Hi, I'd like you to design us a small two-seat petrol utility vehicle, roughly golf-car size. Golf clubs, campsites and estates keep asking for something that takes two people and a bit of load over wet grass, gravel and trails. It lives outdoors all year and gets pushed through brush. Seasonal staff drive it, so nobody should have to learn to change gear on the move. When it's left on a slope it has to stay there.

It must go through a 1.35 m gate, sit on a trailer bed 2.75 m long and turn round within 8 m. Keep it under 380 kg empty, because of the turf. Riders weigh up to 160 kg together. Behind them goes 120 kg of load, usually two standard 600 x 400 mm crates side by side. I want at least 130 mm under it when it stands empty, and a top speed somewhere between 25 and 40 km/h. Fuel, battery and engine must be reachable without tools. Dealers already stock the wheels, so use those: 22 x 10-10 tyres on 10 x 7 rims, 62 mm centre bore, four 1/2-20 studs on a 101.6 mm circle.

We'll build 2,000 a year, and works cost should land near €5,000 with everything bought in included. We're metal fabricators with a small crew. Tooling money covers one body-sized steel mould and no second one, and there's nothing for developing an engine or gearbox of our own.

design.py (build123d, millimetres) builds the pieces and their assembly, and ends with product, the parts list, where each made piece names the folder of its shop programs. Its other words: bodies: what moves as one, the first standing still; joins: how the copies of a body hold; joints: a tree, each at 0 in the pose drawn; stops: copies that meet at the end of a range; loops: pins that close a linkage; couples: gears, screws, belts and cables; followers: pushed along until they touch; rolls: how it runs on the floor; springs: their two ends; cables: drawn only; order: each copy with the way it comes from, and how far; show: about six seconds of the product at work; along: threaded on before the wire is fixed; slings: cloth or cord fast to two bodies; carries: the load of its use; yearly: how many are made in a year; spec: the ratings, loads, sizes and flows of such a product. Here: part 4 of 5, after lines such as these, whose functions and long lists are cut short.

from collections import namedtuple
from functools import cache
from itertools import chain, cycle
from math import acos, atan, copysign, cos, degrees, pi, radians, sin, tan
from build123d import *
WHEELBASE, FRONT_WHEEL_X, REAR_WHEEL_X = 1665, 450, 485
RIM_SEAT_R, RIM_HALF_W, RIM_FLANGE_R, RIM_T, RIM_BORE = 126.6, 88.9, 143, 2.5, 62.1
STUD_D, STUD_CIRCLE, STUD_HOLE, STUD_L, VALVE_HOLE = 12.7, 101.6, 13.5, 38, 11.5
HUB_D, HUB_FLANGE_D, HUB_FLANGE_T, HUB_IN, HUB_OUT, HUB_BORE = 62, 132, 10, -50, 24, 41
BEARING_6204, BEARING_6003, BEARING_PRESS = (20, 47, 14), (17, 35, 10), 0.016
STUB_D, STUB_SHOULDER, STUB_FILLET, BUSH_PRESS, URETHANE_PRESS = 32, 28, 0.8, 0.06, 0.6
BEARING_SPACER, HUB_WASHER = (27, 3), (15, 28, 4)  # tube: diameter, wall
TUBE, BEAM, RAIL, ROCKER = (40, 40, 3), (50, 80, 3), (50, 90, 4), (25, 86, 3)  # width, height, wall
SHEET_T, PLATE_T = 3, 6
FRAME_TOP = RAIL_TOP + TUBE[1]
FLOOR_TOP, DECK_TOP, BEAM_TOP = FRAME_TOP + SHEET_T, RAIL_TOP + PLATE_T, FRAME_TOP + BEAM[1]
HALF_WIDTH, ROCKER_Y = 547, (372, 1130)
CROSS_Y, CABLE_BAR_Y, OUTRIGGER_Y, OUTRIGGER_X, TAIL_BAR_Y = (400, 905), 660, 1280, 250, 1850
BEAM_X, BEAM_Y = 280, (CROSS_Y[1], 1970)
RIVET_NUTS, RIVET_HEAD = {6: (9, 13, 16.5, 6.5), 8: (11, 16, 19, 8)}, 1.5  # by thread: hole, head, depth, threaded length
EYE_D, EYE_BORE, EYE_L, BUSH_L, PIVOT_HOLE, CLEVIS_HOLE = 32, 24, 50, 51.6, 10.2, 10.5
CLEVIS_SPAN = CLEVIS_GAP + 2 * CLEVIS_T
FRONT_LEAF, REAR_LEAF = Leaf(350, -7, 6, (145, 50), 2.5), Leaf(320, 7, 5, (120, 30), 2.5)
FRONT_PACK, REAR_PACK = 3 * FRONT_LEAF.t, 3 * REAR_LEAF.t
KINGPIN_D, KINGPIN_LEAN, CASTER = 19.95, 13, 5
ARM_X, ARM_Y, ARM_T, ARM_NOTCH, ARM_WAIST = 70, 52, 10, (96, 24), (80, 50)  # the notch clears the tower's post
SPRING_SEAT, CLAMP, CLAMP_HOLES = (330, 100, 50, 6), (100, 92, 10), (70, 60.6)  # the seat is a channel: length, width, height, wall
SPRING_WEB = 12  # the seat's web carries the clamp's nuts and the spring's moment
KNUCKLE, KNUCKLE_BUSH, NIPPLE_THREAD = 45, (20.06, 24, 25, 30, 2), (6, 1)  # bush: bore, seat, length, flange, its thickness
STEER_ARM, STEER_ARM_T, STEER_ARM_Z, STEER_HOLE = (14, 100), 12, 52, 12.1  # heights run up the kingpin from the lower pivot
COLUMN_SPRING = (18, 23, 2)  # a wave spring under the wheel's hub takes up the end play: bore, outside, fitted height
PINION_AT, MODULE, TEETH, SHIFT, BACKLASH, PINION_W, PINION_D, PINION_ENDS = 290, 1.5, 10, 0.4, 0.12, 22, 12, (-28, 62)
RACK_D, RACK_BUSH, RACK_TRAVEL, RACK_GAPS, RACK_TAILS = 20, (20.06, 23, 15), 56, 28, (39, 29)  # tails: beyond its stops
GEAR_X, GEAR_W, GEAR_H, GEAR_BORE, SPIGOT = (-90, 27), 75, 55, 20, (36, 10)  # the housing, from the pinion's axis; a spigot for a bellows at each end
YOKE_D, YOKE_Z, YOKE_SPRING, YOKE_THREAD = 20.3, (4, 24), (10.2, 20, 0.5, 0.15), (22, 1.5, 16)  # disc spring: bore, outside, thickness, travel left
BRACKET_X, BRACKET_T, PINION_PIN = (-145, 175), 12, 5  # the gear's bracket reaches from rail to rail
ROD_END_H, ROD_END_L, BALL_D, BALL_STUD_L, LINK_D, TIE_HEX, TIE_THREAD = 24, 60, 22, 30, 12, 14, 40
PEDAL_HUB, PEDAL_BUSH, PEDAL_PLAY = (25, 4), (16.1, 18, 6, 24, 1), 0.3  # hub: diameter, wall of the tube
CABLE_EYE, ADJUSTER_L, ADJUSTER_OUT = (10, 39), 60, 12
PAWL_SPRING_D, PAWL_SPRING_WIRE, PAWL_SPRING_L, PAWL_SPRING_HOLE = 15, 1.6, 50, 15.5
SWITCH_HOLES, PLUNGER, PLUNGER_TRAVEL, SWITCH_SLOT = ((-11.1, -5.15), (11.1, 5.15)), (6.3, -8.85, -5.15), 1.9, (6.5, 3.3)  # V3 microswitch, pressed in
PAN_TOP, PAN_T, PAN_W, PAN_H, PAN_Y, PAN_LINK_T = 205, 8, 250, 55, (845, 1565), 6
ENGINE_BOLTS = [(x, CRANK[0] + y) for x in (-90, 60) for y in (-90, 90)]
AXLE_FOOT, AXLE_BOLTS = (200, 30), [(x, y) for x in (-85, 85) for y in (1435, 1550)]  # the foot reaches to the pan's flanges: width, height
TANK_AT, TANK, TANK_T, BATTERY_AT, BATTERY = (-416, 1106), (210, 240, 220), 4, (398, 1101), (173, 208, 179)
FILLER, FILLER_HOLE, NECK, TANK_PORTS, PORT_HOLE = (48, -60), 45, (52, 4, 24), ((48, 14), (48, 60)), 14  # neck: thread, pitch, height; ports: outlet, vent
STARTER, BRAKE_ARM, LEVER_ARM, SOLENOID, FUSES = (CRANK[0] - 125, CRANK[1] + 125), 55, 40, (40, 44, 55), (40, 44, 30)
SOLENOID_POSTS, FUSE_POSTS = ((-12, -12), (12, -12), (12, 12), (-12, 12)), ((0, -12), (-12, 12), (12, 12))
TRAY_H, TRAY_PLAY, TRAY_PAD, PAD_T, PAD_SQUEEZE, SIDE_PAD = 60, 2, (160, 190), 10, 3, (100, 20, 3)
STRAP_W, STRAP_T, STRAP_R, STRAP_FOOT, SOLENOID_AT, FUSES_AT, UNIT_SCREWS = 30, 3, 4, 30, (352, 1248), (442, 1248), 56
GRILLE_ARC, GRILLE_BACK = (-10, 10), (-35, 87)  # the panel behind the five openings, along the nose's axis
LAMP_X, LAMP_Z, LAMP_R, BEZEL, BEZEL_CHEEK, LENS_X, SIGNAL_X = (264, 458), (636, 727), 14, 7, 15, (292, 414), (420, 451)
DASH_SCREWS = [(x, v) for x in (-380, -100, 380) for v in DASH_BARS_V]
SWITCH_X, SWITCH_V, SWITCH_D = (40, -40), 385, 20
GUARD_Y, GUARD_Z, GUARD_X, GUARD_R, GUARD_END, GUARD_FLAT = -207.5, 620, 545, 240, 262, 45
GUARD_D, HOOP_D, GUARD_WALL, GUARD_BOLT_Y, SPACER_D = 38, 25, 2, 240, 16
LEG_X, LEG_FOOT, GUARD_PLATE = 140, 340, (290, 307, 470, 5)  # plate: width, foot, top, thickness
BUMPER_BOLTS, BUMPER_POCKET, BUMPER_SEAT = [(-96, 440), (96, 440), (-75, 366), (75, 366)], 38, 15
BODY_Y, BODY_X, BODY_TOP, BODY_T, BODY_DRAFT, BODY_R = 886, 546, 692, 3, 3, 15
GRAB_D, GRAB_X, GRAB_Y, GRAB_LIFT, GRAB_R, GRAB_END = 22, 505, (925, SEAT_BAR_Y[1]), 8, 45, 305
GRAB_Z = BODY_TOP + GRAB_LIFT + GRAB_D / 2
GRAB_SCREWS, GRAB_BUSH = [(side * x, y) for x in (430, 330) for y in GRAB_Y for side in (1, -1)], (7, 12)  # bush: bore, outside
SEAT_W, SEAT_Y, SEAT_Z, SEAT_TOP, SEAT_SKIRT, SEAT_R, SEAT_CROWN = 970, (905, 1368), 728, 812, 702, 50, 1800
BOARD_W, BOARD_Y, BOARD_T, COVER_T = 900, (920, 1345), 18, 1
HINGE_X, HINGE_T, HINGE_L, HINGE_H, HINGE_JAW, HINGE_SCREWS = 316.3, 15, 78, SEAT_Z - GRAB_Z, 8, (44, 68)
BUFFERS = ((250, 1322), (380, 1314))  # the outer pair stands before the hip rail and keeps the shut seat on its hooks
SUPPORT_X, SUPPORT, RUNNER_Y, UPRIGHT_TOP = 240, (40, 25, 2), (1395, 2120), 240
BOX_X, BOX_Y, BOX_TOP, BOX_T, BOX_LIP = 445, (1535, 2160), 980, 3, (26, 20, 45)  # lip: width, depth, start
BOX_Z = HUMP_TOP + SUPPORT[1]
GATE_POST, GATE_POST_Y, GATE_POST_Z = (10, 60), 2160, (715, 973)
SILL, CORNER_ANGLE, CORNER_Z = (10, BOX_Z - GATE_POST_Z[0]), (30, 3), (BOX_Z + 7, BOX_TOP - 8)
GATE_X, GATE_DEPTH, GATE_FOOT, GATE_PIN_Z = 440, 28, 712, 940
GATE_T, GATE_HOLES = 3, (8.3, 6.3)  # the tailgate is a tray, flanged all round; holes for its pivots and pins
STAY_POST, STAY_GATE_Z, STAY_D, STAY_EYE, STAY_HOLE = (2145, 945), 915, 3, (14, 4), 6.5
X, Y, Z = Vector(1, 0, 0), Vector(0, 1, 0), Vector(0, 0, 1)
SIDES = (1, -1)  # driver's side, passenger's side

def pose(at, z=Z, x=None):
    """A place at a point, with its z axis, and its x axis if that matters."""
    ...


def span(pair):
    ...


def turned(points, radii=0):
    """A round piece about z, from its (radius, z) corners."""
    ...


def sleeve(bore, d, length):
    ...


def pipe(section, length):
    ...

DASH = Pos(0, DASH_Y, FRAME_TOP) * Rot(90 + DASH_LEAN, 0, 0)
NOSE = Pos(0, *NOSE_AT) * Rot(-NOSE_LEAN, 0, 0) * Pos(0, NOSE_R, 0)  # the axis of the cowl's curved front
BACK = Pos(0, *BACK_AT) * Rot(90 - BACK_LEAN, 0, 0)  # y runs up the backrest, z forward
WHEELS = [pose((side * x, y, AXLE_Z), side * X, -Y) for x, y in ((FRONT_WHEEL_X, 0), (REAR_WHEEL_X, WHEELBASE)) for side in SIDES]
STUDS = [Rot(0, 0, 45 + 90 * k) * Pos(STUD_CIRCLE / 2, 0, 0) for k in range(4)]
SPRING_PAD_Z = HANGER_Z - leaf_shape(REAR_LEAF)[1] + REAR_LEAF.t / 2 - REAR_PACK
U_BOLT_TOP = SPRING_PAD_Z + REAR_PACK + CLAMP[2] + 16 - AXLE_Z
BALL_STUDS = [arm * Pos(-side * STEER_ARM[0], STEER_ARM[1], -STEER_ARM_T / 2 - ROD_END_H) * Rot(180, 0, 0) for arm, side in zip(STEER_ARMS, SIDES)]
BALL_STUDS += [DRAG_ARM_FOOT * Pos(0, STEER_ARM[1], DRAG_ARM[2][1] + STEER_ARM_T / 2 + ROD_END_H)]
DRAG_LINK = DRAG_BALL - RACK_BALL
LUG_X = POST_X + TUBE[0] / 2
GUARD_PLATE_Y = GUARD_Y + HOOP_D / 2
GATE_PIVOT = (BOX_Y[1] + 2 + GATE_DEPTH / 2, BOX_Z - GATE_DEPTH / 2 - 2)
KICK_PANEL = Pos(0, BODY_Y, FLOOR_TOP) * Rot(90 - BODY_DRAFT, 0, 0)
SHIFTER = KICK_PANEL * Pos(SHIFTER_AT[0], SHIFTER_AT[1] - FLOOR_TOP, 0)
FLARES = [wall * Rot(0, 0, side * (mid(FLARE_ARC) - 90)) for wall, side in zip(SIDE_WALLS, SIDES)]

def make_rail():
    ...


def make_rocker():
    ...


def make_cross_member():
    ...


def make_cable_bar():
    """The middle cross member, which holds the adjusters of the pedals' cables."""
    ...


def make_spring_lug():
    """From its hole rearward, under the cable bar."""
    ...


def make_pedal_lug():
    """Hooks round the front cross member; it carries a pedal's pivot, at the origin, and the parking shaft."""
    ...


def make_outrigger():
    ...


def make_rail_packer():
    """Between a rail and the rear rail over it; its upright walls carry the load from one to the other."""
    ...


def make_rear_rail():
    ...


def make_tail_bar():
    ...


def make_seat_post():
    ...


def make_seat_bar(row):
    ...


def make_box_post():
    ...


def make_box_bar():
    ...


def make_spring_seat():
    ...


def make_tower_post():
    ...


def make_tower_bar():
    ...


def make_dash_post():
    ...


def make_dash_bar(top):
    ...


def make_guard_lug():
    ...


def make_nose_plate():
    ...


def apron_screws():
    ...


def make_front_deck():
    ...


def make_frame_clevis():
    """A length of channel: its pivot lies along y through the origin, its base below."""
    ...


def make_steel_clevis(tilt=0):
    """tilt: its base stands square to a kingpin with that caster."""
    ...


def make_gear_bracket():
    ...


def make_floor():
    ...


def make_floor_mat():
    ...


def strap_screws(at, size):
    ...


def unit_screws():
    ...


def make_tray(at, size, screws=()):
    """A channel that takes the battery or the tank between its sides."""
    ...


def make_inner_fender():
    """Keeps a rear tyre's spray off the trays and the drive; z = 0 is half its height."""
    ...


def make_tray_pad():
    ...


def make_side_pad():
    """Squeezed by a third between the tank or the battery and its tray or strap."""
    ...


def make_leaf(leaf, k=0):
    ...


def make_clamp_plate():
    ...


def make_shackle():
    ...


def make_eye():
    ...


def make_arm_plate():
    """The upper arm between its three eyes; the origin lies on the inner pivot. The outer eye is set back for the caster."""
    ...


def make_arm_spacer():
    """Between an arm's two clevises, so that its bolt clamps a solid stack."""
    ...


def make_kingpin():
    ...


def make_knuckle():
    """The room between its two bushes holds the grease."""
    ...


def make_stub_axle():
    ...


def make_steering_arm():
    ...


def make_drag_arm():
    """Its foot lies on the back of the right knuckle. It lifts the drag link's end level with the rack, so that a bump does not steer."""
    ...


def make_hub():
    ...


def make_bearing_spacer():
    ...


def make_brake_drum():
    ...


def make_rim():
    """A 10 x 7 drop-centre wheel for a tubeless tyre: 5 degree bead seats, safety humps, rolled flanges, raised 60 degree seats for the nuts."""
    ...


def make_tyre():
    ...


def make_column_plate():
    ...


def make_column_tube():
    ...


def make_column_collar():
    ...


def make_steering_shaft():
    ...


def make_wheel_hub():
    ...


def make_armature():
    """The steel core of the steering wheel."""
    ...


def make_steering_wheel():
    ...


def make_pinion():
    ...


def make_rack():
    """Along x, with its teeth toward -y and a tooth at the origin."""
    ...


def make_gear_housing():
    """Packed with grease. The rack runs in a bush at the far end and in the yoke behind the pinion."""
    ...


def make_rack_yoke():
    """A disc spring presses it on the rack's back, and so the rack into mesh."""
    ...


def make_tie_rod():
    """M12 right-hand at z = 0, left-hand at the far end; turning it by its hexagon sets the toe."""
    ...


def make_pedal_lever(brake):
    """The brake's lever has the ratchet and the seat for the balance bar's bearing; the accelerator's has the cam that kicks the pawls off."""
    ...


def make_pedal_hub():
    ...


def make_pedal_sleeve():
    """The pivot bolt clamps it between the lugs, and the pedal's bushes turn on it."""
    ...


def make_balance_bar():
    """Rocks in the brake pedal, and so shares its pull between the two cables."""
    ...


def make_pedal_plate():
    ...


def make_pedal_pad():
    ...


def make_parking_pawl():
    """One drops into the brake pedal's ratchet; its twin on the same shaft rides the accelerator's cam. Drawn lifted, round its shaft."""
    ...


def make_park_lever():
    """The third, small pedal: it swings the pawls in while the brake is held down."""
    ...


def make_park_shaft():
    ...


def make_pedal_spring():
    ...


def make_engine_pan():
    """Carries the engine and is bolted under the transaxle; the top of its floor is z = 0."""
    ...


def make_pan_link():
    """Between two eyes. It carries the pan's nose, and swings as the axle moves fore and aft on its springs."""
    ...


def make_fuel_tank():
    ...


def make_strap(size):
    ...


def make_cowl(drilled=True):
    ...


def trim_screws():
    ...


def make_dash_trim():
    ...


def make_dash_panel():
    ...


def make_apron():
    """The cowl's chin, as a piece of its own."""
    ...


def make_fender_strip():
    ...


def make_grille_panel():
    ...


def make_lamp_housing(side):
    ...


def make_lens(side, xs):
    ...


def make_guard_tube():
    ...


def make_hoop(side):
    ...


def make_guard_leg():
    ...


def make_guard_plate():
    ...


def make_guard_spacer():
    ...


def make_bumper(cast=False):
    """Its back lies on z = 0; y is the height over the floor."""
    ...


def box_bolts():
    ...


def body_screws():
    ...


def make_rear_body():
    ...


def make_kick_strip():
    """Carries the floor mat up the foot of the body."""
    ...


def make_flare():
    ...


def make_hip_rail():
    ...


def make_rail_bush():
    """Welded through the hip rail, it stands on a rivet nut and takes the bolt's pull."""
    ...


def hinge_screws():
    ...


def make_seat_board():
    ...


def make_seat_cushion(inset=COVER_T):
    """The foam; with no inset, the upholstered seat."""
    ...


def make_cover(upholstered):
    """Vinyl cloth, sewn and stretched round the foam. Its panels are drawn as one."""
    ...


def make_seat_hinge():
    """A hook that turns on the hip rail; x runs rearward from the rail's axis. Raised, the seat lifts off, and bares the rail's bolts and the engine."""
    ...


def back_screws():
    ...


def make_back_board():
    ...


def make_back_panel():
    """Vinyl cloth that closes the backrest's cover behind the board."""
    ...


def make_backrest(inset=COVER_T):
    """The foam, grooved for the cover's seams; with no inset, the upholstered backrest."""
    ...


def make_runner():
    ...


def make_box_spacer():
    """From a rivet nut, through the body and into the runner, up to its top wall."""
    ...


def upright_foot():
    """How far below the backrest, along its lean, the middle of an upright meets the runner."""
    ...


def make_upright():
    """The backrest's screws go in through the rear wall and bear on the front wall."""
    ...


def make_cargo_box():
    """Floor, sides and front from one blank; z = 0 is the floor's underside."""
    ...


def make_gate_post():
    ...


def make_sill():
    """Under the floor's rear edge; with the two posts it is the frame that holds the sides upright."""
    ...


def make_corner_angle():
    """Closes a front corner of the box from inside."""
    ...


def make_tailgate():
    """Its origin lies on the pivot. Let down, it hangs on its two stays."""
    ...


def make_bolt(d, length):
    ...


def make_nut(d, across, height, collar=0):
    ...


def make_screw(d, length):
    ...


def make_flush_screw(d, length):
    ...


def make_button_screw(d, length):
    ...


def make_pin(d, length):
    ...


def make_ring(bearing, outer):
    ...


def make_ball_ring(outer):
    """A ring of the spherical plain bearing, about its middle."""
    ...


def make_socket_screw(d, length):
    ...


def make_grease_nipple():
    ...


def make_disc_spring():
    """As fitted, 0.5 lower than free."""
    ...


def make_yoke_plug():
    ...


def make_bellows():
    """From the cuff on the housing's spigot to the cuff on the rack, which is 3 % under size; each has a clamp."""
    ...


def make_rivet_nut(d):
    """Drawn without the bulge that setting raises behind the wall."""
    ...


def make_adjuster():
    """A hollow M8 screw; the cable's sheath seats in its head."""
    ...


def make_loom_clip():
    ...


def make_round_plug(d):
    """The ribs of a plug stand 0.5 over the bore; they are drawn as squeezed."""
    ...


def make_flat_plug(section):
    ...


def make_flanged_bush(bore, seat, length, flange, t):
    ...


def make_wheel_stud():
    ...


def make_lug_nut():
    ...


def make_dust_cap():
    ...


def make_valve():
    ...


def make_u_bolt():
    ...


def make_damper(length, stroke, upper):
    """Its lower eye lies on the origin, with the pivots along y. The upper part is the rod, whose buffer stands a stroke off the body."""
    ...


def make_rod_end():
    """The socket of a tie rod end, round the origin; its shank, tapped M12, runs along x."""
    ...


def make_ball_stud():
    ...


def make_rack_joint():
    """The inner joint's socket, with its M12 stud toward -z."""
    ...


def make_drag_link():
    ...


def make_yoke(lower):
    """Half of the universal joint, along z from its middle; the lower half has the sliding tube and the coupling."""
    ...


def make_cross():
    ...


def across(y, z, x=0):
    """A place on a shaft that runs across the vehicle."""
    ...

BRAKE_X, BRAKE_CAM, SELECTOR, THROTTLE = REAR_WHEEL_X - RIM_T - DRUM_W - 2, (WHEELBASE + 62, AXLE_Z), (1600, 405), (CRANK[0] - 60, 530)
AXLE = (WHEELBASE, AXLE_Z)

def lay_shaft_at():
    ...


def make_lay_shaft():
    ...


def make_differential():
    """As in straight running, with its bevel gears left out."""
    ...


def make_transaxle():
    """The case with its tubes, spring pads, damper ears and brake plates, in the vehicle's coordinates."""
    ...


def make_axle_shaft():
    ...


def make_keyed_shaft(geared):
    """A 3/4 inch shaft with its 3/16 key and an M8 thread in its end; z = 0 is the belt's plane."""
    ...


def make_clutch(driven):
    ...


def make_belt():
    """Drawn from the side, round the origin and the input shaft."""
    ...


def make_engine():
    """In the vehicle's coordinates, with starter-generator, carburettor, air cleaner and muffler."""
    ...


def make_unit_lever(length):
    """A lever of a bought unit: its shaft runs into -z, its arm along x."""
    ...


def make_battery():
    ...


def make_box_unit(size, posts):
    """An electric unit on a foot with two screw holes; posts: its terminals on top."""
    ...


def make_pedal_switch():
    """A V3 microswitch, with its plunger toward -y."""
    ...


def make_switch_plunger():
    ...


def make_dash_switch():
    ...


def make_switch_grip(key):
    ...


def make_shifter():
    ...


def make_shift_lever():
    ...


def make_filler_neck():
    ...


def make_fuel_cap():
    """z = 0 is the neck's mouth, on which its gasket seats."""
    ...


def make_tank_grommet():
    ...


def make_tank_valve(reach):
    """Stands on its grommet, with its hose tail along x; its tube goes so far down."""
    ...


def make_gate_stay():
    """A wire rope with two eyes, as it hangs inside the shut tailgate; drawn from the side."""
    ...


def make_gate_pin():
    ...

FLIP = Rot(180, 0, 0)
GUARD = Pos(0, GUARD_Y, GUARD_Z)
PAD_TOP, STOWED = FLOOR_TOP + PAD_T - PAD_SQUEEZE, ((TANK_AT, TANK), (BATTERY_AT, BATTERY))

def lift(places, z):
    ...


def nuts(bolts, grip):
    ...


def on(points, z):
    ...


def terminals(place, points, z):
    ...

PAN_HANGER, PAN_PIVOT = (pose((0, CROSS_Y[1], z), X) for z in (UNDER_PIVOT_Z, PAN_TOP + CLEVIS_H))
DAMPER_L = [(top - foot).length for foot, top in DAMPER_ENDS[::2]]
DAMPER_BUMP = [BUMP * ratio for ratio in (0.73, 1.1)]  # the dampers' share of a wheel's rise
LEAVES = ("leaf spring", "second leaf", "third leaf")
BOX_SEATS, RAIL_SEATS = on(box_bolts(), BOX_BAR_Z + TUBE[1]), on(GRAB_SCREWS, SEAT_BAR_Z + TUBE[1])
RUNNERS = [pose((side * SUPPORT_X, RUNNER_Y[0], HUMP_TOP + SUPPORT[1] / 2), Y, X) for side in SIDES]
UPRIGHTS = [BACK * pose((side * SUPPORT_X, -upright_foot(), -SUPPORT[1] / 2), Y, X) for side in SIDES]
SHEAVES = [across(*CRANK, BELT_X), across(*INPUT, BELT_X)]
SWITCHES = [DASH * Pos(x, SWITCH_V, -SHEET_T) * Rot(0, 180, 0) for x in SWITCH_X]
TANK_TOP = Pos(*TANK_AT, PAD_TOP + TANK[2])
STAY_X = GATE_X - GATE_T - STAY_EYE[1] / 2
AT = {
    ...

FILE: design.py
    "Engine pan": [Pos(0, 0, PAN_TOP)],
    "Pan link": [pose(PAN_PIVOT.position + Y * PAN_LINK_T / 2, -Y, X)],
    "Engine": [Pos()],
    "Crankshaft": SHEAVES[:1],
    "Throttle lever": [pose((-60, *THROTTLE), X, Z)],
    "Transaxle": [Pos()],
    "Input shaft": SHEAVES[1:],
    "Lay shaft": [across(*lay_shaft_at())],
    "Differential": [across(*AXLE)],
    "Axle shaft": WHEELS[2:],
    "Brake lever": [pose((side * (BRAKE_X - 4), *BRAKE_CAM), -side * X, -Z) for side in SIDES],
    "Selector lever": [pose((-70, *SELECTOR), -X, Z)],

    "Pan bolt with thread lock": nuts(on(ENGINE_BOLTS + AXLE_BOLTS, PAN_TOP), PAN_T),
    "Drive clutch": SHEAVES[:1],
    "Driven clutch": SHEAVES[1:],
    "Drive belt": SHEAVES[:1],
    "Clutch washer": lift(SHEAVES, 52),
    "Clutch screw with thread lock": lift(SHEAVES, 56),
    "Tray pad": on([TANK_AT, BATTERY_AT], FLOOR_TOP),
    "Side pad": [pose((x + side * (size[0] / 2 + TRAY_PLAY), y, FRAME_TOP + TRAY_H - SIDE_PAD[1] / 2 - 2), -side * X, Y) for (x, y), size in STOWED for side in SIDES]
                + [pose((x, y + side * (size[1] / 2 + TRAY_PLAY), PAD_TOP + size[2] / 2), -side * Y, Z) for (x, y), size in STOWED for side in SIDES],
    "Fuel tank": on([TANK_AT], PAD_TOP),
    "Filler neck": terminals(TANK_TOP, [FILLER], 0),
    "Fuel cap": terminals(TANK_TOP, [FILLER], NECK[2]),
    "Tank grommet": terminals(TANK_TOP, TANK_PORTS, 0),
    "Fuel valve": terminals(TANK_TOP, TANK_PORTS[:1], 3),
    "Vent valve": [TANK_TOP * Pos(*TANK_PORTS[1], 3) * Rot(0, 0, 90)],
    "Tank strap": on([TANK_AT], FLOOR_TOP),
    "Battery": on([BATTERY_AT], PAD_TOP),
    "Battery strap": on([BATTERY_AT], FLOOR_TOP),
    "Solenoid": on([SOLENOID_AT], FLOOR_TOP),
    "Fuse block": on([FUSES_AT], FLOOR_TOP),
    "Tray screw": on(strap_screws(TANK_AT, TANK) + strap_screws(BATTERY_AT, BATTERY), FLOOR_TOP + STRAP_T) + on(unit_screws(), FLOOR_TOP + 3),

    "Dash panel": lift([DASH], -SHEET_T),
    "Dash screw": [DASH * Pos(x, v, -SHEET_T) * FLIP for x, v in DASH_SCREWS],
    "Key switch": SWITCHES[:1],
    "Key": SWITCHES[:1],
    "Light switch": SWITCHES[1:],
    "Light knob": SWITCHES[1:],
    "Switch nut": nuts(SWITCHES, SHEET_T),
    "Dash trim": [DASH],
    "Trim screw": trim_screws(),
    "Grille panel": [NOSE * Pos(0, 0, GRILLE_BACK[0]) * Rot(0, 0, -90)],
    "Apron screw": on(apron_screws(), DECK_TOP + SHEET_T),
    **{name: [Pos()] for name in ("Cowl", "Apron", "Left lamp housing", "Left headlamp", "Left signal lens", "Right lamp housing", "Right headlamp", "Right signal lens", "Rear body", "Hip rail")},
    **{name: [GUARD] for name in ("Guard tube", "Left hoop", "Right hoop")},
    "Guard leg": [Pos(side * LEG_X, GUARD_Y, LEG_FOOT) for side in SIDES],
    "Guard plate": [pose((0, GUARD_PLATE_Y + GUARD_PLATE[3], 0), -Y, X)],
    "Guard spacer": [pose((side * (LUG_X + PLATE_T), GUARD_BOLT_Y, GUARD_Z), side * X) for side in SIDES],
    "Guard bolt": [pose((side * (GUARD_X + GUARD_WALL), GUARD_BOLT_Y, GUARD_Z), side * X) for side in SIDES],
    "Bumper": [pose((0, GUARD_PLATE_Y, 0), -Y, X)],
    "Bumper bolt": [pose((x, GUARD_PLATE_Y - BUMPER_SEAT, z), -Y) for x, z in BUMPER_BOLTS],

    "Fender flare": FLARES,
    "Kick strip": [KICK_PANEL * Pos(0, SHEET_T + 0.5, 0)],
    "Body screw": lift(body_screws(), SHEET_T),
    "Shifter": [SHIFTER],
    "Shift lever": [SHIFTER],
    "Rail bush": lift(RAIL_SEATS, RIVET_HEAD),
    "Rail gasket": on(GRAB_SCREWS[:4], BODY_TOP),
    "Rail plug": [pose((side * GRAB_END, GRAB_Y[1], GRAB_Z), -side * X) for side in SIDES],
    "Rail bolt with thread lock": on(GRAB_SCREWS, GRAB_Z + GRAB_D / 2),
    "Seat board": [Pos(0, 0, SEAT_Z)],
    "Seat cushion": [Pos(0, 0, SEAT_Z)],
    "Seat cover": [Pos(0, 0, SEAT_Z)],
    "Seat hinge": [across(GRAB_Y[0], GRAB_Z, side * HINGE_X) for side in SIDES],
    "Hinge screw": nuts(on(hinge_screws(), GRAB_Z), HINGE_H),
    "Seat buffer": [Pos(side * x, y, SEAT_Z) for x, y in BUFFERS for side in SIDES],
    "Back panel": [BACK],
    **{name: lift([BACK], COVER_T) for name in ("Back board", "Backrest", "Backrest cover")},
    "Back screw": nuts([BACK * Pos(x, v, 0) for x, v in back_screws()], SUPPORT[2]),
    "Runner": RUNNERS,
    "Upright": UPRIGHTS,
    "Support plug": nuts(RUNNERS, 0) + lift(RUNNERS, span(RUNNER_Y)) + lift(UPRIGHTS, upright_foot() + UPRIGHT_TOP),
    "Box spacer": lift(BOX_SEATS, RIVET_HEAD),
    "Cargo box": [Pos(0, 0, BOX_Z)],
    "Box bolt with thread lock": on(box_bolts(), BOX_Z + BOX_T),
    "Gate post": [across(0, 0, x) for x in (BOX_X, -BOX_X - GATE_POST[0])],
    "Sill": [across(GATE_POST_Y - GATE_POST[1] / 2, GATE_POST_Z[0], -BOX_X)],
    "Corner angle": [Pos(side * (BOX_X - BOX_T), BOX_Y[0] + BOX_T, CORNER_Z[0]) * Rot(0, 0, 45 + 45 * side) for side in SIDES],
    "Tailgate": [Pos(0, *GATE_PIVOT)],
    "Gate bolt with thread lock": [pose((side * (BOX_X + GATE_POST[0]), *GATE_PIVOT), side * X) for side in SIDES],
    "Gate pin": [pose((side * (BOX_X + GATE_POST[0]), GATE_PIVOT[0], GATE_PIN_Z), side * X, Y) for side in SIDES],
    "Gate stay": [across(0, 0, side * STAY_X) for side in SIDES],
    "Stay spacer": [pose((side * (BOX_X - BOX_T), *STAY_POST), -side * X) for side in SIDES],
    "Post bolt": [pose((side * (BOX_X + GATE_POST[0]), *STAY_POST), side * X) for side in SIDES],
    "Stay bolt": [pose((side * GATE_X, GATE_PIVOT[0], STAY_GATE_Z), side * X) for side in SIDES],
}
AT |= {
    "Pivot nut": nuts(AT["Pivot bolt"], CLEVIS_SPAN),
    "Arm nut": nuts(AT["Arm bolt"], 2 * ARM_Y + CLEVIS_SPAN),
    "Clamp nut": nuts(AT["Clamp bolt"], CLAMP[2] + FRONT_PACK + SPRING_WEB),
    "Centre nut": nuts(AT["Centre bolt"][:1], FRONT_PACK) + nuts(AT["Centre bolt"][1:], REAR_PACK),
    "U-bolt nut": [Pos(u.position.X, WHEELBASE + side * CLAMP_HOLES[0] / 2, SPRING_PAD_Z + REAR_PACK + CLAMP[2]) for u in AT["U-bolt"] for side in SIDES],
    "Stud nut": nuts(BALL_STUDS, ROD_END_H + STEER_ARM_T),
    "Pedal switch nut": nuts(AT["Switch screw"], SHEET_T - 2 * PLUNGER[2]),
    "Leg plug": nuts(AT["Guard leg"], 0),
    "Outrigger plug": lift(AT["Outrigger"], HALF_WIDTH - OUTRIGGER_X),
    "Tail plug": [rail * Pos(0, 0, span(BEAM_Y)) * Rot(0, 0, 90) for rail in AT["Rear rail"]],
    "Guard nut": nuts(AT["Guard bolt"], GUARD_X + GUARD_WALL - LUG_X),
    "Bumper nut": nuts(AT["Bumper bolt"], BUMPER_SEAT + GUARD_PLATE[3] + PLATE_T),
    "Body nut": nuts(AT["Body screw"], SHEET_T + BODY_T),
    "Gate nut": nuts(AT["Gate bolt with thread lock"], GATE_POST[0]),
    "Stay nut": [pose((side * (STAY_X - STAY_EYE[1] / 2), *at), -side * X) for at in (STAY_POST, (GATE_PIVOT[0], STAY_GATE_Z)) for side in SIDES],
}


def copies(name, piece):
    return [place * piece for place in AT[name]]


BOLTS = {"Clamp bolt": (10, 55), "Pivot bolt": (10, 80), "Arm bolt": (10, 180), "Kingpin screw with thread lock": (12, 30), "Column bolt with thread lock": (8, 30), "Gear screw with thread lock": (8, 30), "Pan bolt with thread lock": (10, 25),
         "Clutch screw with thread lock": (8, 25), "Guard bolt": (8, 100), "Bumper bolt": (8, 40), "Rail bolt with thread lock": (6, 50), "Box bolt with thread lock": (8, 55),
         "Gate bolt with thread lock": (8, 20), "Post bolt": (6, 35), "Stay bolt": (6, 16), "Cable bolt": (6, 20)}
SCREWS = {"Clip screw": (4.8, 13), "Tray screw": (4.8, 13), "Dash screw": (4.8, 16), "Trim screw": (4.8, 16), "Apron screw": (4.8, 13),
          "Hinge screw": (4.8, 50), "Back screw": (6.3, 19)}
LOCK_NUTS = {"Pivot nut": 10, "Arm nut": 10, "Clamp nut": 10, "U-bolt nut": 10, "Stud nut": 12, "Guard nut": 8, "Bumper nut": 8, "Centre nut": 8, "Cable nut": 6, "Stay nut": 6, "Body nut": 5, "Pedal switch nut": 3}


def fasteners(name):
    if name in LOCK_NUTS:
        return copies(name, make_nut(LOCK_NUTS[name], *{3: (5.5, 2.4, 1.6), 5: (8, 4.7, 1.5), 6: (10, 5.2, 1.8), 8: (13, 6.8, 2.4), 10: (16, 8.4, 3), 12: (18, 10.8, 3.6)}[LOCK_NUTS[name]]))
    return copies(name, make_bolt(*BOLTS[name]) if name in BOLTS else make_screw(*SCREWS[name]))


if __name__ == "__main__":
    assembly = Compound(children=[
        *copies("Rail", make_rail()),  # Rail
        *copies("Cross member", make_cross_member()),  # Cross member
        *copies("Cable bar", make_cable_bar()),  # Cable bar
        *copies("Spring lug", make_spring_lug()),  # Spring lug
        *copies("Outrigger", make_outrigger()),  # Outrigger
        *copies("Rail packer", make_rail_packer()),  # Rail packer
        *copies("Rocker", make_rocker()),  # Rocker
        *copies("Rear rail", make_rear_rail()),  # Rear rail
        *copies("Frame eye", make_eye()),  # Frame eye
        *copies("Tail bar", make_tail_bar()),  # Tail bar
        *copies("Seat post", make_seat_post()),  # Seat post
        *copies("Front seat bar", make_seat_bar(0)),  # Front seat bar
        *copies("Rear seat bar", make_seat_bar(1)),  # Rear seat bar
        *copies("Box post", make_box_post()),  # Box post
        *copies("Box bar", make_box_bar()),  # Box bar
        *copies("Spring seat", make_spring_seat()),  # Spring seat
        *copies("Nose plate", make_nose_plate()),  # Nose plate
        *copies("Front deck", make_front_deck()),  # Front deck
        *copies("Tower post", make_tower_post()),  # Tower post
        *copies("Tower bar", make_tower_bar()),  # Tower bar
        *copies("Gear bracket", make_gear_bracket()),  # Gear bracket
        *copies("Dash post", make_dash_post()),  # Dash post
        *copies("Lower dash bar", make_dash_bar(False)),  # Lower dash bar
        *copies("Upper dash bar", make_dash_bar(True)),  # Upper dash bar

        *copies("Guard lug", make_guard_lug()),  # Guard lug
        *copies("Fender strip", make_fender_strip()),  # Fender strip
        *copies("Frame clevis", make_frame_clevis()),  # Frame clevis
        *copies("Pedal lug", make_pedal_lug()),  # Pedal lug
        *copies("Floor", make_floor()),  # Floor
        *copies("Battery tray", make_tray(BATTERY_AT, BATTERY, unit_screws())),  # Battery tray
        *copies("Tank tray", make_tray(TANK_AT, TANK)),  # Tank tray

        *copies("Inner fender", make_inner_fender()),  # Inner fender
        *copies("Floor mat", make_floor_mat()),  # Floor mat
        *copies("Front leaf spring", make_leaf(FRONT_LEAF)),  # Front leaf spring
        *copies("Front second leaf", make_leaf(FRONT_LEAF, 1)),  # Front second leaf
        *copies("Front third leaf", make_leaf(FRONT_LEAF, 2)),  # Front third leaf
        *copies("Rear leaf spring", make_leaf(REAR_LEAF)),  # Rear leaf spring
        *copies("Rear second leaf", make_leaf(REAR_LEAF, 1)),  # Rear second leaf
        *copies("Rear third leaf", make_leaf(REAR_LEAF, 2)),  # Rear third leaf
        *copies("Clamp plate", make_clamp_plate()),  # Clamp plate
        *copies("Shackle", make_shackle()),  # Shackle
        *copies("Arm plate", make_arm_plate()),  # Arm plate
        *copies("Arm spacer", make_arm_spacer()),  # Arm spacer
        *copies("Eye", make_eye()),  # Eye
        *copies("Steel clevis", make_steel_clevis()),  # Steel clevis
        *copies("Kingpin clevis", make_steel_clevis(CASTER)),  # Kingpin clevis
        *copies("Kingpin", make_kingpin()),  # Kingpin
        *copies("Knuckle", make_knuckle()),  # Knuckle
        *copies("Stub axle", make_stub_axle()),  # Stub axle
        *copies("Steering arm", make_steering_arm()),  # Steering arm
        *copies("Drag arm", make_drag_arm()),  # Drag arm
        *copies("Hub", make_hub()),  # Hub
        *copies("Bearing spacer", make_bearing_spacer()),  # Bearing spacer
        *copies("Brake drum", make_brake_drum()),  # Brake drum
        *copies("Column plate", make_column_plate()),  # Column plate
        *copies("Column tube", make_column_tube()),  # Column tube
        *copies("Column collar", make_column_collar()),  # Column collar
        *copies("Steering shaft", make_steering_shaft()),  # Steering shaft
        *copies("Wheel hub", make_wheel_hub()),  # Wheel hub
        *copies("Armature", make_armature()),  # Armature
        *copies("Steering wheel", make_steering_wheel()),  # Steering wheel
        *copies("Gear housing", make_gear_housing()),  # Gear housing
        *copies("Pinion", make_pinion()),  # Pinion
        *copies("Rack", make_rack()),  # Rack
        *copies("Rack yoke", make_rack_yoke()),  # Rack yoke
        *copies("Tie rod", make_tie_rod()),  # Tie rod
        *copies("Pedal lever", make_pedal_lever(True)),  # Pedal lever
        *copies("Accelerator lever", make_pedal_lever(False)),  # Accelerator lever
        *copies("Pedal hub", make_pedal_hub()),  # Pedal hub
        *copies("Pedal sleeve", make_pedal_sleeve()),  # Pedal sleeve
        *copies("Balance bar", make_balance_bar()),  # Balance bar
        *copies("Pedal plate", make_pedal_plate()),  # Pedal plate
        *copies("Pedal pad", make_pedal_pad()),  # Pedal pad
        *copies("Pedal spring", make_pedal_spring()),  # Pedal spring
        *copies("Parking pawl", make_parking_pawl()),  # Parking pawl
        *copies("Park lever", make_park_lever()),  # Park lever
        *copies("Park shaft", make_park_shaft()),  # Park shaft
        *copies("Pawl spring", pipe((PAWL_SPRING_D, PAWL_SPRING_WIRE), PAWL_SPRING_L)),  # Pawl spring
        *copies("Engine pan", make_engine_pan()),  # Engine pan
        *copies("Pan link", make_pan_link()),  # Pan link
        *copies("Tray pad", make_tray_pad()),  # Tray pad
        *copies("Side pad", make_side_pad()),  # Side pad
        *copies("Fuel tank", make_fuel_tank()),  # Fuel tank
        *copies("Tank strap", make_strap(TANK)),  # Tank strap
        *copies("Battery strap", make_strap(BATTERY)),  # Battery strap
        *copies("Dash panel", make_dash_panel()),  # Dash panel
        *copies("Dash trim", make_dash_trim()),  # Dash trim
        *copies("Cowl", make_cowl()),  # Cowl
        *copies("Grille panel", make_grille_panel()),  # Grille panel
        *copies("Apron", make_apron()),  # Apron
        *copies("Guard tube", make_guard_tube()),  # Guard tube
        *copies("Left hoop", make_hoop(1)),  # Left hoop
        *copies("Right hoop", make_hoop(-1)),  # Right hoop
        *copies("Guard leg", make_guard_leg()),  # Guard leg
        *copies("Guard plate", make_guard_plate()),  # Guard plate
        *copies("Guard spacer", make_guard_spacer()),  # Guard spacer
        *copies("Bumper", make_bumper()),  # Bumper
        *copies("Rear body", make_rear_body()),  # Rear body
        *copies("Kick strip", make_kick_strip()),  # Kick strip
        *copies("Fender flare", make_flare()),  # Fender flare
        *copies("Hip rail", make_hip_rail()),  # Hip rail
        *copies("Rail bush", make_rail_bush()),  # Rail bush
        *copies("Seat board", make_seat_board()),  # Seat board
        *copies("Seat cushion", make_seat_cushion()),  # Seat cushion
        *copies("Seat cover", make_cover(make_seat_cushion)),  # Seat cover
        *copies("Seat hinge", make_seat_hinge()),  # Seat hinge
        *copies("Back board", make_back_board()),  # Back board
        *copies("Backrest", make_backrest()),  # Backrest
        *copies("Backrest cover", make_cover(make_backrest)),  # Backrest cover
        *copies("Back panel", make_back_panel()),  # Back panel
        *copies("Runner", make_runner()),  # Runner
        *copies("Upright", make_upright()),  # Upright
        *copies("Box spacer", make_box_spacer()),  # Box spacer
        *copies("Cargo box", make_cargo_box()),  # Cargo box
        *copies("Gate post", make_gate_post()),  # Gate post
        *copies("Sill", make_sill()),  # Sill
        *copies("Corner angle", make_corner_angle()),  # Corner angle
        *copies("Tailgate", make_tailgate()),  # Tailgate
        *copies("Tyre", make_tyre()),  # Tyre
        *copies("Wheel rim", make_rim()),  # Wheel rim
        *copies("Tyre valve", make_valve()),  # Tyre valve
        *copies("Wheel stud", make_wheel_stud()),  # Wheel stud
        *copies("Lug nut", make_lug_nut()),  # Lug nut
        *copies("Dust cap", make_dust_cap()),  # Dust cap
        *copies("Hub bearing inner", make_ring(BEARING_6204, False)),  # Hub bearing inner
        *copies("Hub bearing outer", make_ring(BEARING_6204, True)),  # Hub bearing outer
        *copies("Hub washer", sleeve(*HUB_WASHER)),  # Hub washer
        *copies("Hub nut", make_nut(14, 21, 12.8, 4.2)),  # Hub nut
        *copies("Pivot bush", sleeve(PIVOT_HOLE, EYE_BORE + URETHANE_PRESS, BUSH_L)),  # Pivot bush
        *copies("Knuckle bush", make_flanged_bush(*KNUCKLE_BUSH)),  # Knuckle bush
        *copies("Grease nipple", make_grease_nipple()),  # Grease nipple
        *copies("Centre bolt", make_socket_screw(8, 30)),  # Centre bolt
        *copies("U-bolt", make_u_bolt()),  # U-bolt
        *copies("Front damper", make_damper(DAMPER_L[0], DAMPER_BUMP[0], False)),  # Front damper
        *copies("Front damper rod", make_damper(DAMPER_L[0], DAMPER_BUMP[0], True)),  # Front damper rod
        *copies("Rear damper", make_damper(DAMPER_L[1], DAMPER_BUMP[1], False)),  # Rear damper
        *copies("Rear damper rod", make_damper(DAMPER_L[1], DAMPER_BUMP[1], True)),  # Rear damper rod
        *copies("Column bearing inner", make_ring(BEARING_6003, False)),  # Column bearing inner
        *copies("Column bearing outer", make_ring(BEARING_6003, True)),  # Column bearing outer
        *copies("Column spring", sleeve(*COLUMN_SPRING)),  # Column spring
        *copies("Wheel pin", make_pin(6, 50)),  # Wheel pin
        *copies("Cross pin", make_pin(6, 30)),  # Cross pin
        *copies("Pinion pin", make_pin(PINION_PIN, 22)),  # Pinion pin
        *copies("Upper yoke", make_yoke(False)),  # Upper yoke
        *copies("Joint cross", make_cross()),  # Joint cross
        *copies("Lower yoke", make_yoke(True)),  # Lower yoke
        *copies("Pinion bush", sleeve(PINION_D + 0.05, GEAR_BORE + BUSH_PRESS, 16)),  # Pinion bush
        *copies("Rack bush", sleeve(RACK_BUSH[0], RACK_BUSH[1] + BUSH_PRESS, RACK_BUSH[2])),  # Rack bush
        *copies("Yoke spring", make_disc_spring()),  # Yoke spring
        *copies("Yoke plug with thread lock", make_yoke_plug()),  # Yoke plug with thread lock
        *copies("Rack bellows", make_bellows()),  # Rack bellows
        *copies("Rack joint", make_rack_joint()),  # Rack joint
        *copies("Drag link", make_drag_link()),  # Drag link
        *copies("Rod end", make_rod_end()),  # Rod end
        *copies("Ball stud", make_ball_stud()),  # Ball stud
        *copies("Jam nut", make_nut(12, 18, 6)),  # Jam nut
        *copies("Left-hand rod end", make_rod_end()),  # Left-hand rod end
        *copies("Left-hand end stud", make_ball_stud()),  # Left-hand end stud
        *copies("Left-hand jam nut", make_nut(12, 18, 6)),  # Left-hand jam nut
        *copies("Pedal bush", make_flanged_bush(*PEDAL_BUSH)),  # Pedal bush
        *copies("Balance bearing inner", make_ball_ring(False)),  # Balance bearing inner
        *copies("Balance bearing outer", make_ball_ring(True)),  # Balance bearing outer
        *copies("Cable adjuster", make_adjuster()),  # Cable adjuster
        *copies("Adjuster nut", make_nut(8, 13, 4)),  # Adjuster nut
        *copies("Large rivet nut", make_rivet_nut(8)),  # Large rivet nut
        *copies("Small rivet nut", make_rivet_nut(6)),  # Small rivet nut
        *copies("Loom clip", make_loom_clip()),  # Loom clip
        *copies("Engine", make_engine()),  # Engine
        *copies("Crankshaft", make_keyed_shaft(False)),  # Crankshaft
        *copies("Throttle lever", make_unit_lever(LEVER_ARM)),  # Throttle lever
        *copies("Transaxle", make_transaxle()),  # Transaxle
        *copies("Input shaft", make_keyed_shaft(True)),  # Input shaft
        *copies("Lay shaft", make_lay_shaft()),  # Lay shaft
        *copies("Differential", make_differential()),  # Differential
        *copies("Axle shaft", make_axle_shaft()),  # Axle shaft
        *copies("Brake lever", make_unit_lever(BRAKE_ARM)),  # Brake lever
        *copies("Selector lever", make_unit_lever(LEVER_ARM)),  # Selector lever
        *copies("Drive clutch", make_clutch(False)),  # Drive clutch
        *copies("Driven clutch", make_clutch(True)),  # Driven clutch
        *copies("Drive belt", make_belt()),  # Drive belt
        *copies("Clutch washer", sleeve(8.4, 23, 4)),  # Clutch washer
        *copies("Fuel cap", make_fuel_cap()),  # Fuel cap
        *copies("Filler neck", make_filler_neck()),  # Filler neck
        *copies("Tank grommet", make_tank_grommet()),  # Tank grommet
        *copies("Fuel valve", make_tank_valve(TANK[2] - 10)),  # Fuel valve
        *copies("Vent valve", make_tank_valve(15)),  # Vent valve
        *copies("Battery", make_battery()),  # Battery
        *copies("Solenoid", make_box_unit(SOLENOID, SOLENOID_POSTS)),  # Solenoid
        *copies("Fuse block", make_box_unit(FUSES, FUSE_POSTS)),  # Fuse block
        *copies("Pedal switch", make_pedal_switch()),  # Pedal switch
        *copies("Switch plunger", make_switch_plunger()),  # Switch plunger
        *copies("Key switch", make_dash_switch()),  # Key switch
        *copies("Key", make_switch_grip(True)),  # Key
        *copies("Light switch", make_dash_switch()),  # Light switch
        *copies("Light knob", make_switch_grip(False)),  # Light knob
        *copies("Switch nut", make_nut(SWITCH_D, 26, 4)),  # Switch nut
        *copies("Shifter", make_shifter()),  # Shifter
        *copies("Shift lever", make_shift_lever()),  # Shift lever
        *copies("Left lamp housing", make_lamp_housing(1)),  # Left lamp housing
        *copies("Left headlamp", make_lens(1, LENS_X)),  # Left headlamp
        *copies("Left signal lens", make_lens(1, SIGNAL_X)),  # Left signal lens
        *copies("Right lamp housing", make_lamp_housing(-1)),  # Right lamp housing
        *copies("Right headlamp", make_lens(-1, LENS_X)),  # Right headlamp
        *copies("Right signal lens", make_lens(-1, SIGNAL_X)),  # Right signal lens
        *copies("Rail gasket", sleeve(GRAB_BUSH[1], 24, GRAB_LIFT + 2)),  # Rail gasket
        *copies("Rail plug", make_round_plug(GRAB_D)),  # Rail plug
        *copies("Leg plug", make_round_plug(HOOP_D)),  # Leg plug
        *copies("Support plug", make_flat_plug(SUPPORT)),  # Support plug
        *copies("Outrigger plug", make_flat_plug(TUBE)),  # Outrigger plug
        *copies("Tail plug", make_flat_plug(BEAM)),  # Tail plug
        *copies("Seat buffer", turned([(0, 0), (20, 0), (16.8, BODY_TOP - SEAT_Z), (0, BODY_TOP - SEAT_Z)])),  # Seat buffer
        *copies("Gate pin", make_gate_pin()),  # Gate pin
        *copies("Gate stay", make_gate_stay()),  # Gate stay
        *copies("Stay spacer", sleeve(6.4, 12, BOX_X - BOX_T - GATE_X + GATE_T)),  # Stay spacer
        *copies("Body screw", make_button_screw(5, 16)),  # Body screw
        *copies("Switch screw", make_button_screw(3, 20)),  # Switch screw
        *copies("Pedal screw with thread lock", make_flush_screw(5, 16)),  # Pedal screw with thread lock
        *copies("Gate nut", make_nut(8, 13, 4)),  # Gate nut
        *fasteners("Clamp bolt"),  # Clamp bolt
        *fasteners("Pivot bolt"),  # Pivot bolt
        *fasteners("Arm bolt"),  # Arm bolt
        *fasteners("Kingpin screw with thread lock"),  # Kingpin screw with thread lock
        *fasteners("Column bolt with thread lock"),  # Column bolt with thread lock
        *fasteners("Gear screw with thread lock"),  # Gear screw with thread lock
        *fasteners("Pan bolt with thread lock"),  # Pan bolt with thread lock
        *fasteners("Clutch screw with thread lock"),  # Clutch screw with thread lock
        *fasteners("Guard bolt"),  # Guard bolt
        *fasteners("Bumper bolt"),  # Bumper bolt
        *fasteners("Rail bolt with thread lock"),  # Rail bolt with thread lock
        *fasteners("Box bolt with thread lock"),  # Box bolt with thread lock
        *fasteners("Gate bolt with thread lock"),  # Gate bolt with thread lock
        *fasteners("Post bolt"),  # Post bolt
        *fasteners("Stay bolt"),  # Stay bolt
        *fasteners("Cable bolt"),  # Cable bolt
        *fasteners("Clip screw"),  # Clip screw
        *fasteners("Tray screw"),  # Tray screw
        *fasteners("Dash screw"),  # Dash screw
        *fasteners("Trim screw"),  # Trim screw
        *fasteners("Apron screw"),  # Apron screw
        *fasteners("Hinge screw"),  # Hinge screw
        *fasteners("Back screw"),  # Back screw
        *fasteners("Pivot nut"),  # Pivot nut
        *fasteners("Arm nut"),  # Arm nut
        *fasteners("Clamp nut"),  # Clamp nut
        *fasteners("U-bolt nut"),  # U-bolt nut
        *fasteners("Stud nut"),  # Stud nut
        *fasteners("Cable nut"),  # Cable nut
        *fasteners("Guard nut"),  # Guard nut
        *fasteners("Bumper nut"),  # Bumper nut
        *fasteners("Pedal switch nut"),  # Pedal switch nut
        *fasteners("Centre nut"),  # Centre nut
        *fasteners("Stay nut"),  # Stay nut
        *fasteners("Body nut"),  # Body nut
    ])


# ---- The product

def of(name, *numbers):
    """The names of these copies of a piece, or of all."""
    return [f"{name}-{n}" for n in numbers or range(1, len(AT[name]) + 1)]


def every(*names):
    return [copy for name in names for copy in of(name)]


def place_of(copy):
    name, number = copy.rsplit("-", 1)
    return AT[name][int(number) - 1]


def xyz(point):
    return [round(v, 6) for v in (point.position if isinstance(point, Location) else point)]


def axis_of(place):
    return xyz(Plane(place).z_dir)


def made(material, finish, *names, **more):
    return {name: {"folder": name.lower().replace(" ", "_"), "material": material, "finish": finish, **more} for name in names}


def unit(label, material, finish, grams=None, *threads):
    return {"bought": label, "material": material, "finish": finish} | ({"grams": grams} if grams else {}) | ({"threads": list(threads)} if threads else {})

def thread(male, d, pitch, z0, z1, place=Pos()):
    return {"male": male, "d": d, "pitch": pitch, "from": xyz(place * Pos(0, 0, z0)), "to": xyz(place * Pos(0, 0, z1))}


BODY_COLOUR, BLACK, ZINC, UNF = "#2f5a3a plastic", "black paint", "zinc steel", 25.4 / 20
ENGINE = "petrol engine 350 cc 8 kW with governor, 12 V coil ignition, starter-generator with regulator, carburettor, fuel pump and shielded muffler"
TRANSAXLE = "forward-reverse transaxle 11.77:1 with differential and 160 mm cable brakes"
U_JOINT, ROD_END, RACK_JOINT = "sliding intermediate steering shaft with universal joint and flexible coupling", "tie rod end M12 with M12 ball stud and 22 mm ball", "inner tie rod joint M12 with rod and thread lock"
HEADLAMP, KEY_SWITCH, LIGHT_SWITCH, SHIFT_UNIT = "headlamp 12 V 35 W with bezel and signal lens, ", "key switch 12 V 10 A", "rotary light switch 12 V 20 A", "forward-neutral-reverse cable shifter with detent"

MICROSWITCH = "sealed microswitch V3 12 V 10 A, normally closed"

pieces = {
    **made("aluminium 6061-T6", "aluminium", "Rail", "Cross member", "Cable bar", "Outrigger", "Rail packer", "Rocker", "Rear rail", "Tail bar", "Seat post", "Front seat bar", "Rear seat bar", "Box post", "Box bar",
           "Spring seat", "Tower post", "Tower bar", "Dash post", "Lower dash bar", "Upper dash bar", "Frame clevis", "Gate post", "Gear housing", "Guard spacer",
           "Gear bracket", "Frame eye", "Box spacer", "Sill", "Corner angle"),
    **made("aluminium 5052-H32", "aluminium", "Nose plate", "Front deck", "Guard lug", "Spring lug", "Pedal lug", "Fender strip", "Floor", "Battery tray", "Tank tray", "Inner fender", "Cargo box", "Tailgate"),
    **made("aluminium 5052-H32", BLACK, "Dash panel"),
    **made("mild steel S235", BLACK, "Shackle", "Eye", "Column tube", "Column collar", "Pedal lever", "Accelerator lever", "Park lever", "Pedal hub", "Pedal plate", "Pan link",
           "Guard tube", "Left hoop", "Right hoop", "Guard leg", "Guard plate", "Hip rail", "Rail bush", "Upright"),
    **made("structural steel S355", BLACK, "Knuckle", "Steering arm", "Drag arm", "Clamp plate", "Arm plate", "Steel clevis", "Kingpin clevis", "Column plate", "Engine pan", "Runner"),
    **made("structural steel S355", ZINC, "Armature"),
    **made("mild steel S235", ZINC, "Bearing spacer", "Arm spacer", "Pedal sleeve", "Wheel hub", "Tank strap", "Battery strap"),
    **made("mild steel S235", "blackened steel", "Parking pawl"),
    **made("steel C45", ZINC, "Steering shaft", "Tie rod", "Park shaft", "Balance bar"),
    **made("hardened shaft steel", "steel", "Kingpin"),
    **made("alloy steel 42CrMo4", "blackened steel", "Rack"),
    **made("alloy steel 42CrMo4", BLACK, "Stub axle"),
    **made("spring steel 51CrV4", BLACK, *[f"{end} {leaf}" for end in ("Front", "Rear") for leaf in LEAVES]),
    **made("case-hardening steel 16MnCr5", "steel", "Pinion"),
    **made("spring steel", ZINC, "Pedal spring", "Pawl spring"),
    **made("ductile iron", BLACK, "Hub"),
    **made("cast iron", BLACK, "Brake drum", "Bumper"),
    **made("PP", BODY_COLOUR, "Cowl"),
    **made("PP", "black plastic", "Grille panel"),
    **made("ASA", BODY_COLOUR, "Rear body", "Apron"),
    **made("ASA", "black plastic", "Dash trim", "Fender flare"),
    **made("HDPE", "black plastic", "Fuel tank"),
    **made("acetal (POM)", "black plastic", "Seat hinge", "Rack yoke"),
    **made("rubber EPDM", "black rubber", "Floor mat", "Kick strip", "Pedal pad"),
    **made("foam", "black rubber", "Tray pad", "Side pad"),  # closed-cell
    **made("foam", "black plastic", "Steering wheel"),  # self-skinning polyurethane
    **made("foam", "#d9d0ae rubber", "Seat cushion", "Backrest"),
    **made("fabric", "#b9b2a2 plastic", "Seat cover", "Backrest cover", "Back panel"),  # marine vinyl
    **made("plywood", "plywood", "Seat board", "Back board"),
    **{name: {"bought": f"ISO4017 M{d}x{length}"} for name, (d, length) in BOLTS.items()},
    **{name: {"bought": f"TAPPING {d}x{length}"} for name, (d, length) in SCREWS.items()},
    **{name: {"bought": f"ISO10511 M{d}"} for name, d in (LOCK_NUTS | {"Hub nut": 14}).items()},
    "Switch screw": {"bought": "ISO7380 M3x20"},
    "Pedal screw with thread lock": {"bought": "ISO10642 M5x16"},
    "Body screw": {"bought": "ISO7380 M5x16"},
    "Jam nut": {"bought": "ISO4035 M12"},
    **{name: {"bought": "ISO4035 M8"} for name in ("Gate nut", "Adjuster nut")},
    "Centre bolt": {"bought": "ISO4762 M8x30"},
    "Hub washer": unit("hardened washer 15 x 28 x 4", "steel", ZINC),
    "Seat buffer": {"bought": f"FOOT 40x{SEAT_Z - BODY_TOP}"},
    **{f"Hub bearing {ring}": unit("BEARING 6204-2RS, 20 x 47 x 14", "steel", "steel") for ring in ("inner", "outer")},
    **{f"Column bearing {ring}": unit("BEARING 6003-2RS, 17 x 35 x 10", "steel", "steel") for ring in ("inner", "outer")},
    "Tyre": unit("tubeless all-terrain tyre 22 x 10-10, six-ply", "rubber", "black rubber", 8000),
    "Wheel rim": unit("steel wheel 10 x 7, four 60 degree seats on 101.6, centre bore 62", "steel", "light grey paint"),
    "Tyre valve": unit("snap-in valve TR412", "rubber", "black rubber"),
    "Wheel stud": unit("knurled wheel stud 1/2-20 x 38", "steel", ZINC, None, thread(True, STUD_D, UNF, -HUB_FLANGE_T - 2, -STUD_L)),
    "Lug nut": unit("lug nut 1/2-20 with 60 degree cone", "steel", ZINC, None, thread(False, STUD_D, UNF, 0, 16)),
    "Dust cap": unit("rubber hub cap for a 47 bore", "rubber NBR", "black rubber"),
    "Pivot bush": unit("urethane suspension bush 10 x 24 x 51.6 with steel sleeve", "TPU", "black plastic"),  # drawn as one; the bolt clamps the sleeve, and the urethane turns on it
    "Knuckle bush": unit("flanged bronze bush 20 x 24 x 25", "bronze", "bronze"),
    "Grease nipple": unit("cone-head grease nipple M6 x 1", "zinc steel", ZINC, 3.1, thread(True, *NIPPLE_THREAD, 0, -5.5)),
    "Pedal bush": unit("flanged dry-running polymer bush 16 x 18 x 6", "PA6-GF30", "dark grey plastic"),
    **{f"Balance bearing {ring}": unit("spherical plain bearing GE12, 12 x 22 x 10, PTFE-lined", "steel", "steel") for ring in ("inner", "outer")},
    "Pinion bush": unit("sintered bronze bush 12 x 20 x 16", "sintered bronze", "bronze"),
    "Rack bush": unit("wrapped bush 20 x 23 x 15", "bronze", "bronze"),
    "Yoke spring": unit("disc spring 20 x 10.2 x 0.5, 1.15 high when free, 250 N as fitted", "spring steel", "blackened steel"),
    "Column spring": unit("three-turn wave spring 18 x 23 x 0.25, 5 high when free, 50 N as fitted", "spring steel", "blackened steel", 1),  # drawn as a plain ring
    "Yoke plug with thread lock": unit("socket set plug M22 x 1.5 x 12", "steel", ZINC, None, thread(True, *YOKE_THREAD[:2], 0, 12)),
    "Rack bellows": unit(f"steering rack bellows 36 x 20, stroke {2 * RACK_TRAVEL}, with two ear clamps", "rubber CR", "black rubber"),
    "U-bolt": unit("U-bolt M10 for 60 mm axle tube", "steel", ZINC, None, *[thread(True, 10, 1.5, U_BOLT_TOP, U_BOLT_TOP - 30, Pos(0, side * CLAMP_HOLES[0] / 2, 0)) for side in SIDES]),
    **{f"{end} damper{part}": unit(f"telescopic damper with bump buffer, {length:.0f} between eyes", "steel", finish) for end, length in zip(("Front", "Rear"), DAMPER_L) for part, finish in (("", BLACK), (" rod", "chrome"))},
    **{name: unit(f"slotted spring pin ISO 8752 {size}", "spring steel", "blackened steel") for name, size in (("Wheel pin", "6 x 50"), ("Cross pin", "6 x 30"), ("Pinion pin", "5 x 22"))},
    **{name: unit(U_JOINT, "steel", ZINC) for name in ("Upper yoke", "Joint cross", "Lower yoke")},
    "Rack joint": unit(RACK_JOINT, "steel", ZINC, None, thread(True, 12, 1.75, -18, -36)),
    "Drag link": unit(RACK_JOINT, "steel", ZINC, None, thread(True, 12, 1.75, DRAG_LINK.length - ROD_END_L - 20, DRAG_LINK.length - ROD_END_L + 20)),
    **{name: unit(ROD_END + hand, "steel", ZINC, None, thread(False, 12, 1.75, ROD_END_L - 26, ROD_END_L, pose((0, 0, 0), X))) for name, hand in (("Rod end", ""), ("Left-hand rod end", ", left-hand"))},
    **{name: unit(ROD_END + hand, "steel", "steel", None, thread(True, 12, 1.75, -ROD_END_H - 8, -ROD_END_H - BALL_STUD_L)) for name, hand in (("Ball stud", ""), ("Left-hand end stud", ", left-hand"))},
    "Left-hand jam nut": unit("thin nut M12, left-hand", "steel", ZINC, None, thread(False, 12, 1.75, 0, 6)),
    "Cable adjuster": unit(f"cable adjusting screw M8 x {ADJUSTER_L}", "steel", ZINC, None, thread(True, 8, 1.25, 0, -ADJUSTER_L)),
    **{f"{size} rivet nut": unit(f"blind rivet nut M{d}, flat head, sheet 3-5.5, steel", "steel", ZINC, None, thread(False, d, pitch, RIVET_NUTS[d][3] - RIVET_NUTS[d][2], -RIVET_NUTS[d][2]))
       for size, d, pitch in (("Large", 8, 1.25), ("Small", 6, 1))},
    "Loom clip": unit("lined steel cable clip for a 12 mm bundle", "steel", ZINC, 7),
    "Engine": unit(ENGINE, "cast aluminium", "aluminium", 42000, *[thread(False, 10, 1.5, 0, 25, p) for p in on(ENGINE_BOLTS, PAN_TOP)]),
    "Crankshaft": unit(ENGINE, "steel", "steel", None, thread(False, 8, 1.25, 25, 50)),
    "Throttle lever": unit(ENGINE, "steel", ZINC),
    "Transaxle": unit(TRANSAXLE, "cast aluminium", "dark grey paint", 30000, *[thread(False, 10, 1.5, 0, 25, p) for p in on(AXLE_BOLTS, PAN_TOP)]),
    "Input shaft": unit(TRANSAXLE, "steel", "steel", None, thread(False, 8, 1.25, 25, 50)),
    "Axle shaft": unit(TRANSAXLE, "steel", "steel", None, *[thread(True, STUD_D, UNF, 0, STUD_L - HUB_FLANGE_T - RIM_T, stud) for stud in STUDS]),
    "Lay shaft": unit(TRANSAXLE, "steel", "steel"),
    "Differential": unit(TRANSAXLE, "steel", "steel"),
    "Brake lever": unit(TRANSAXLE, "steel", ZINC),
    "Selector lever": unit(TRANSAXLE, "steel", ZINC),
    "Drive clutch": unit("centrifugal variator drive clutch, 2.9:1 to 1:1, bore 3/4 inch", "aluminium", "aluminium", 3000),
    "Driven clutch": unit("torque-sensing variator driven clutch, bore 3/4 inch", "aluminium", "aluminium", 3000),
    "Drive belt": unit("variator belt 30 x 12", "rubber", "black rubber"),
    "Clutch washer": unit("heavy washer DIN 6340 M8", "steel", ZINC),
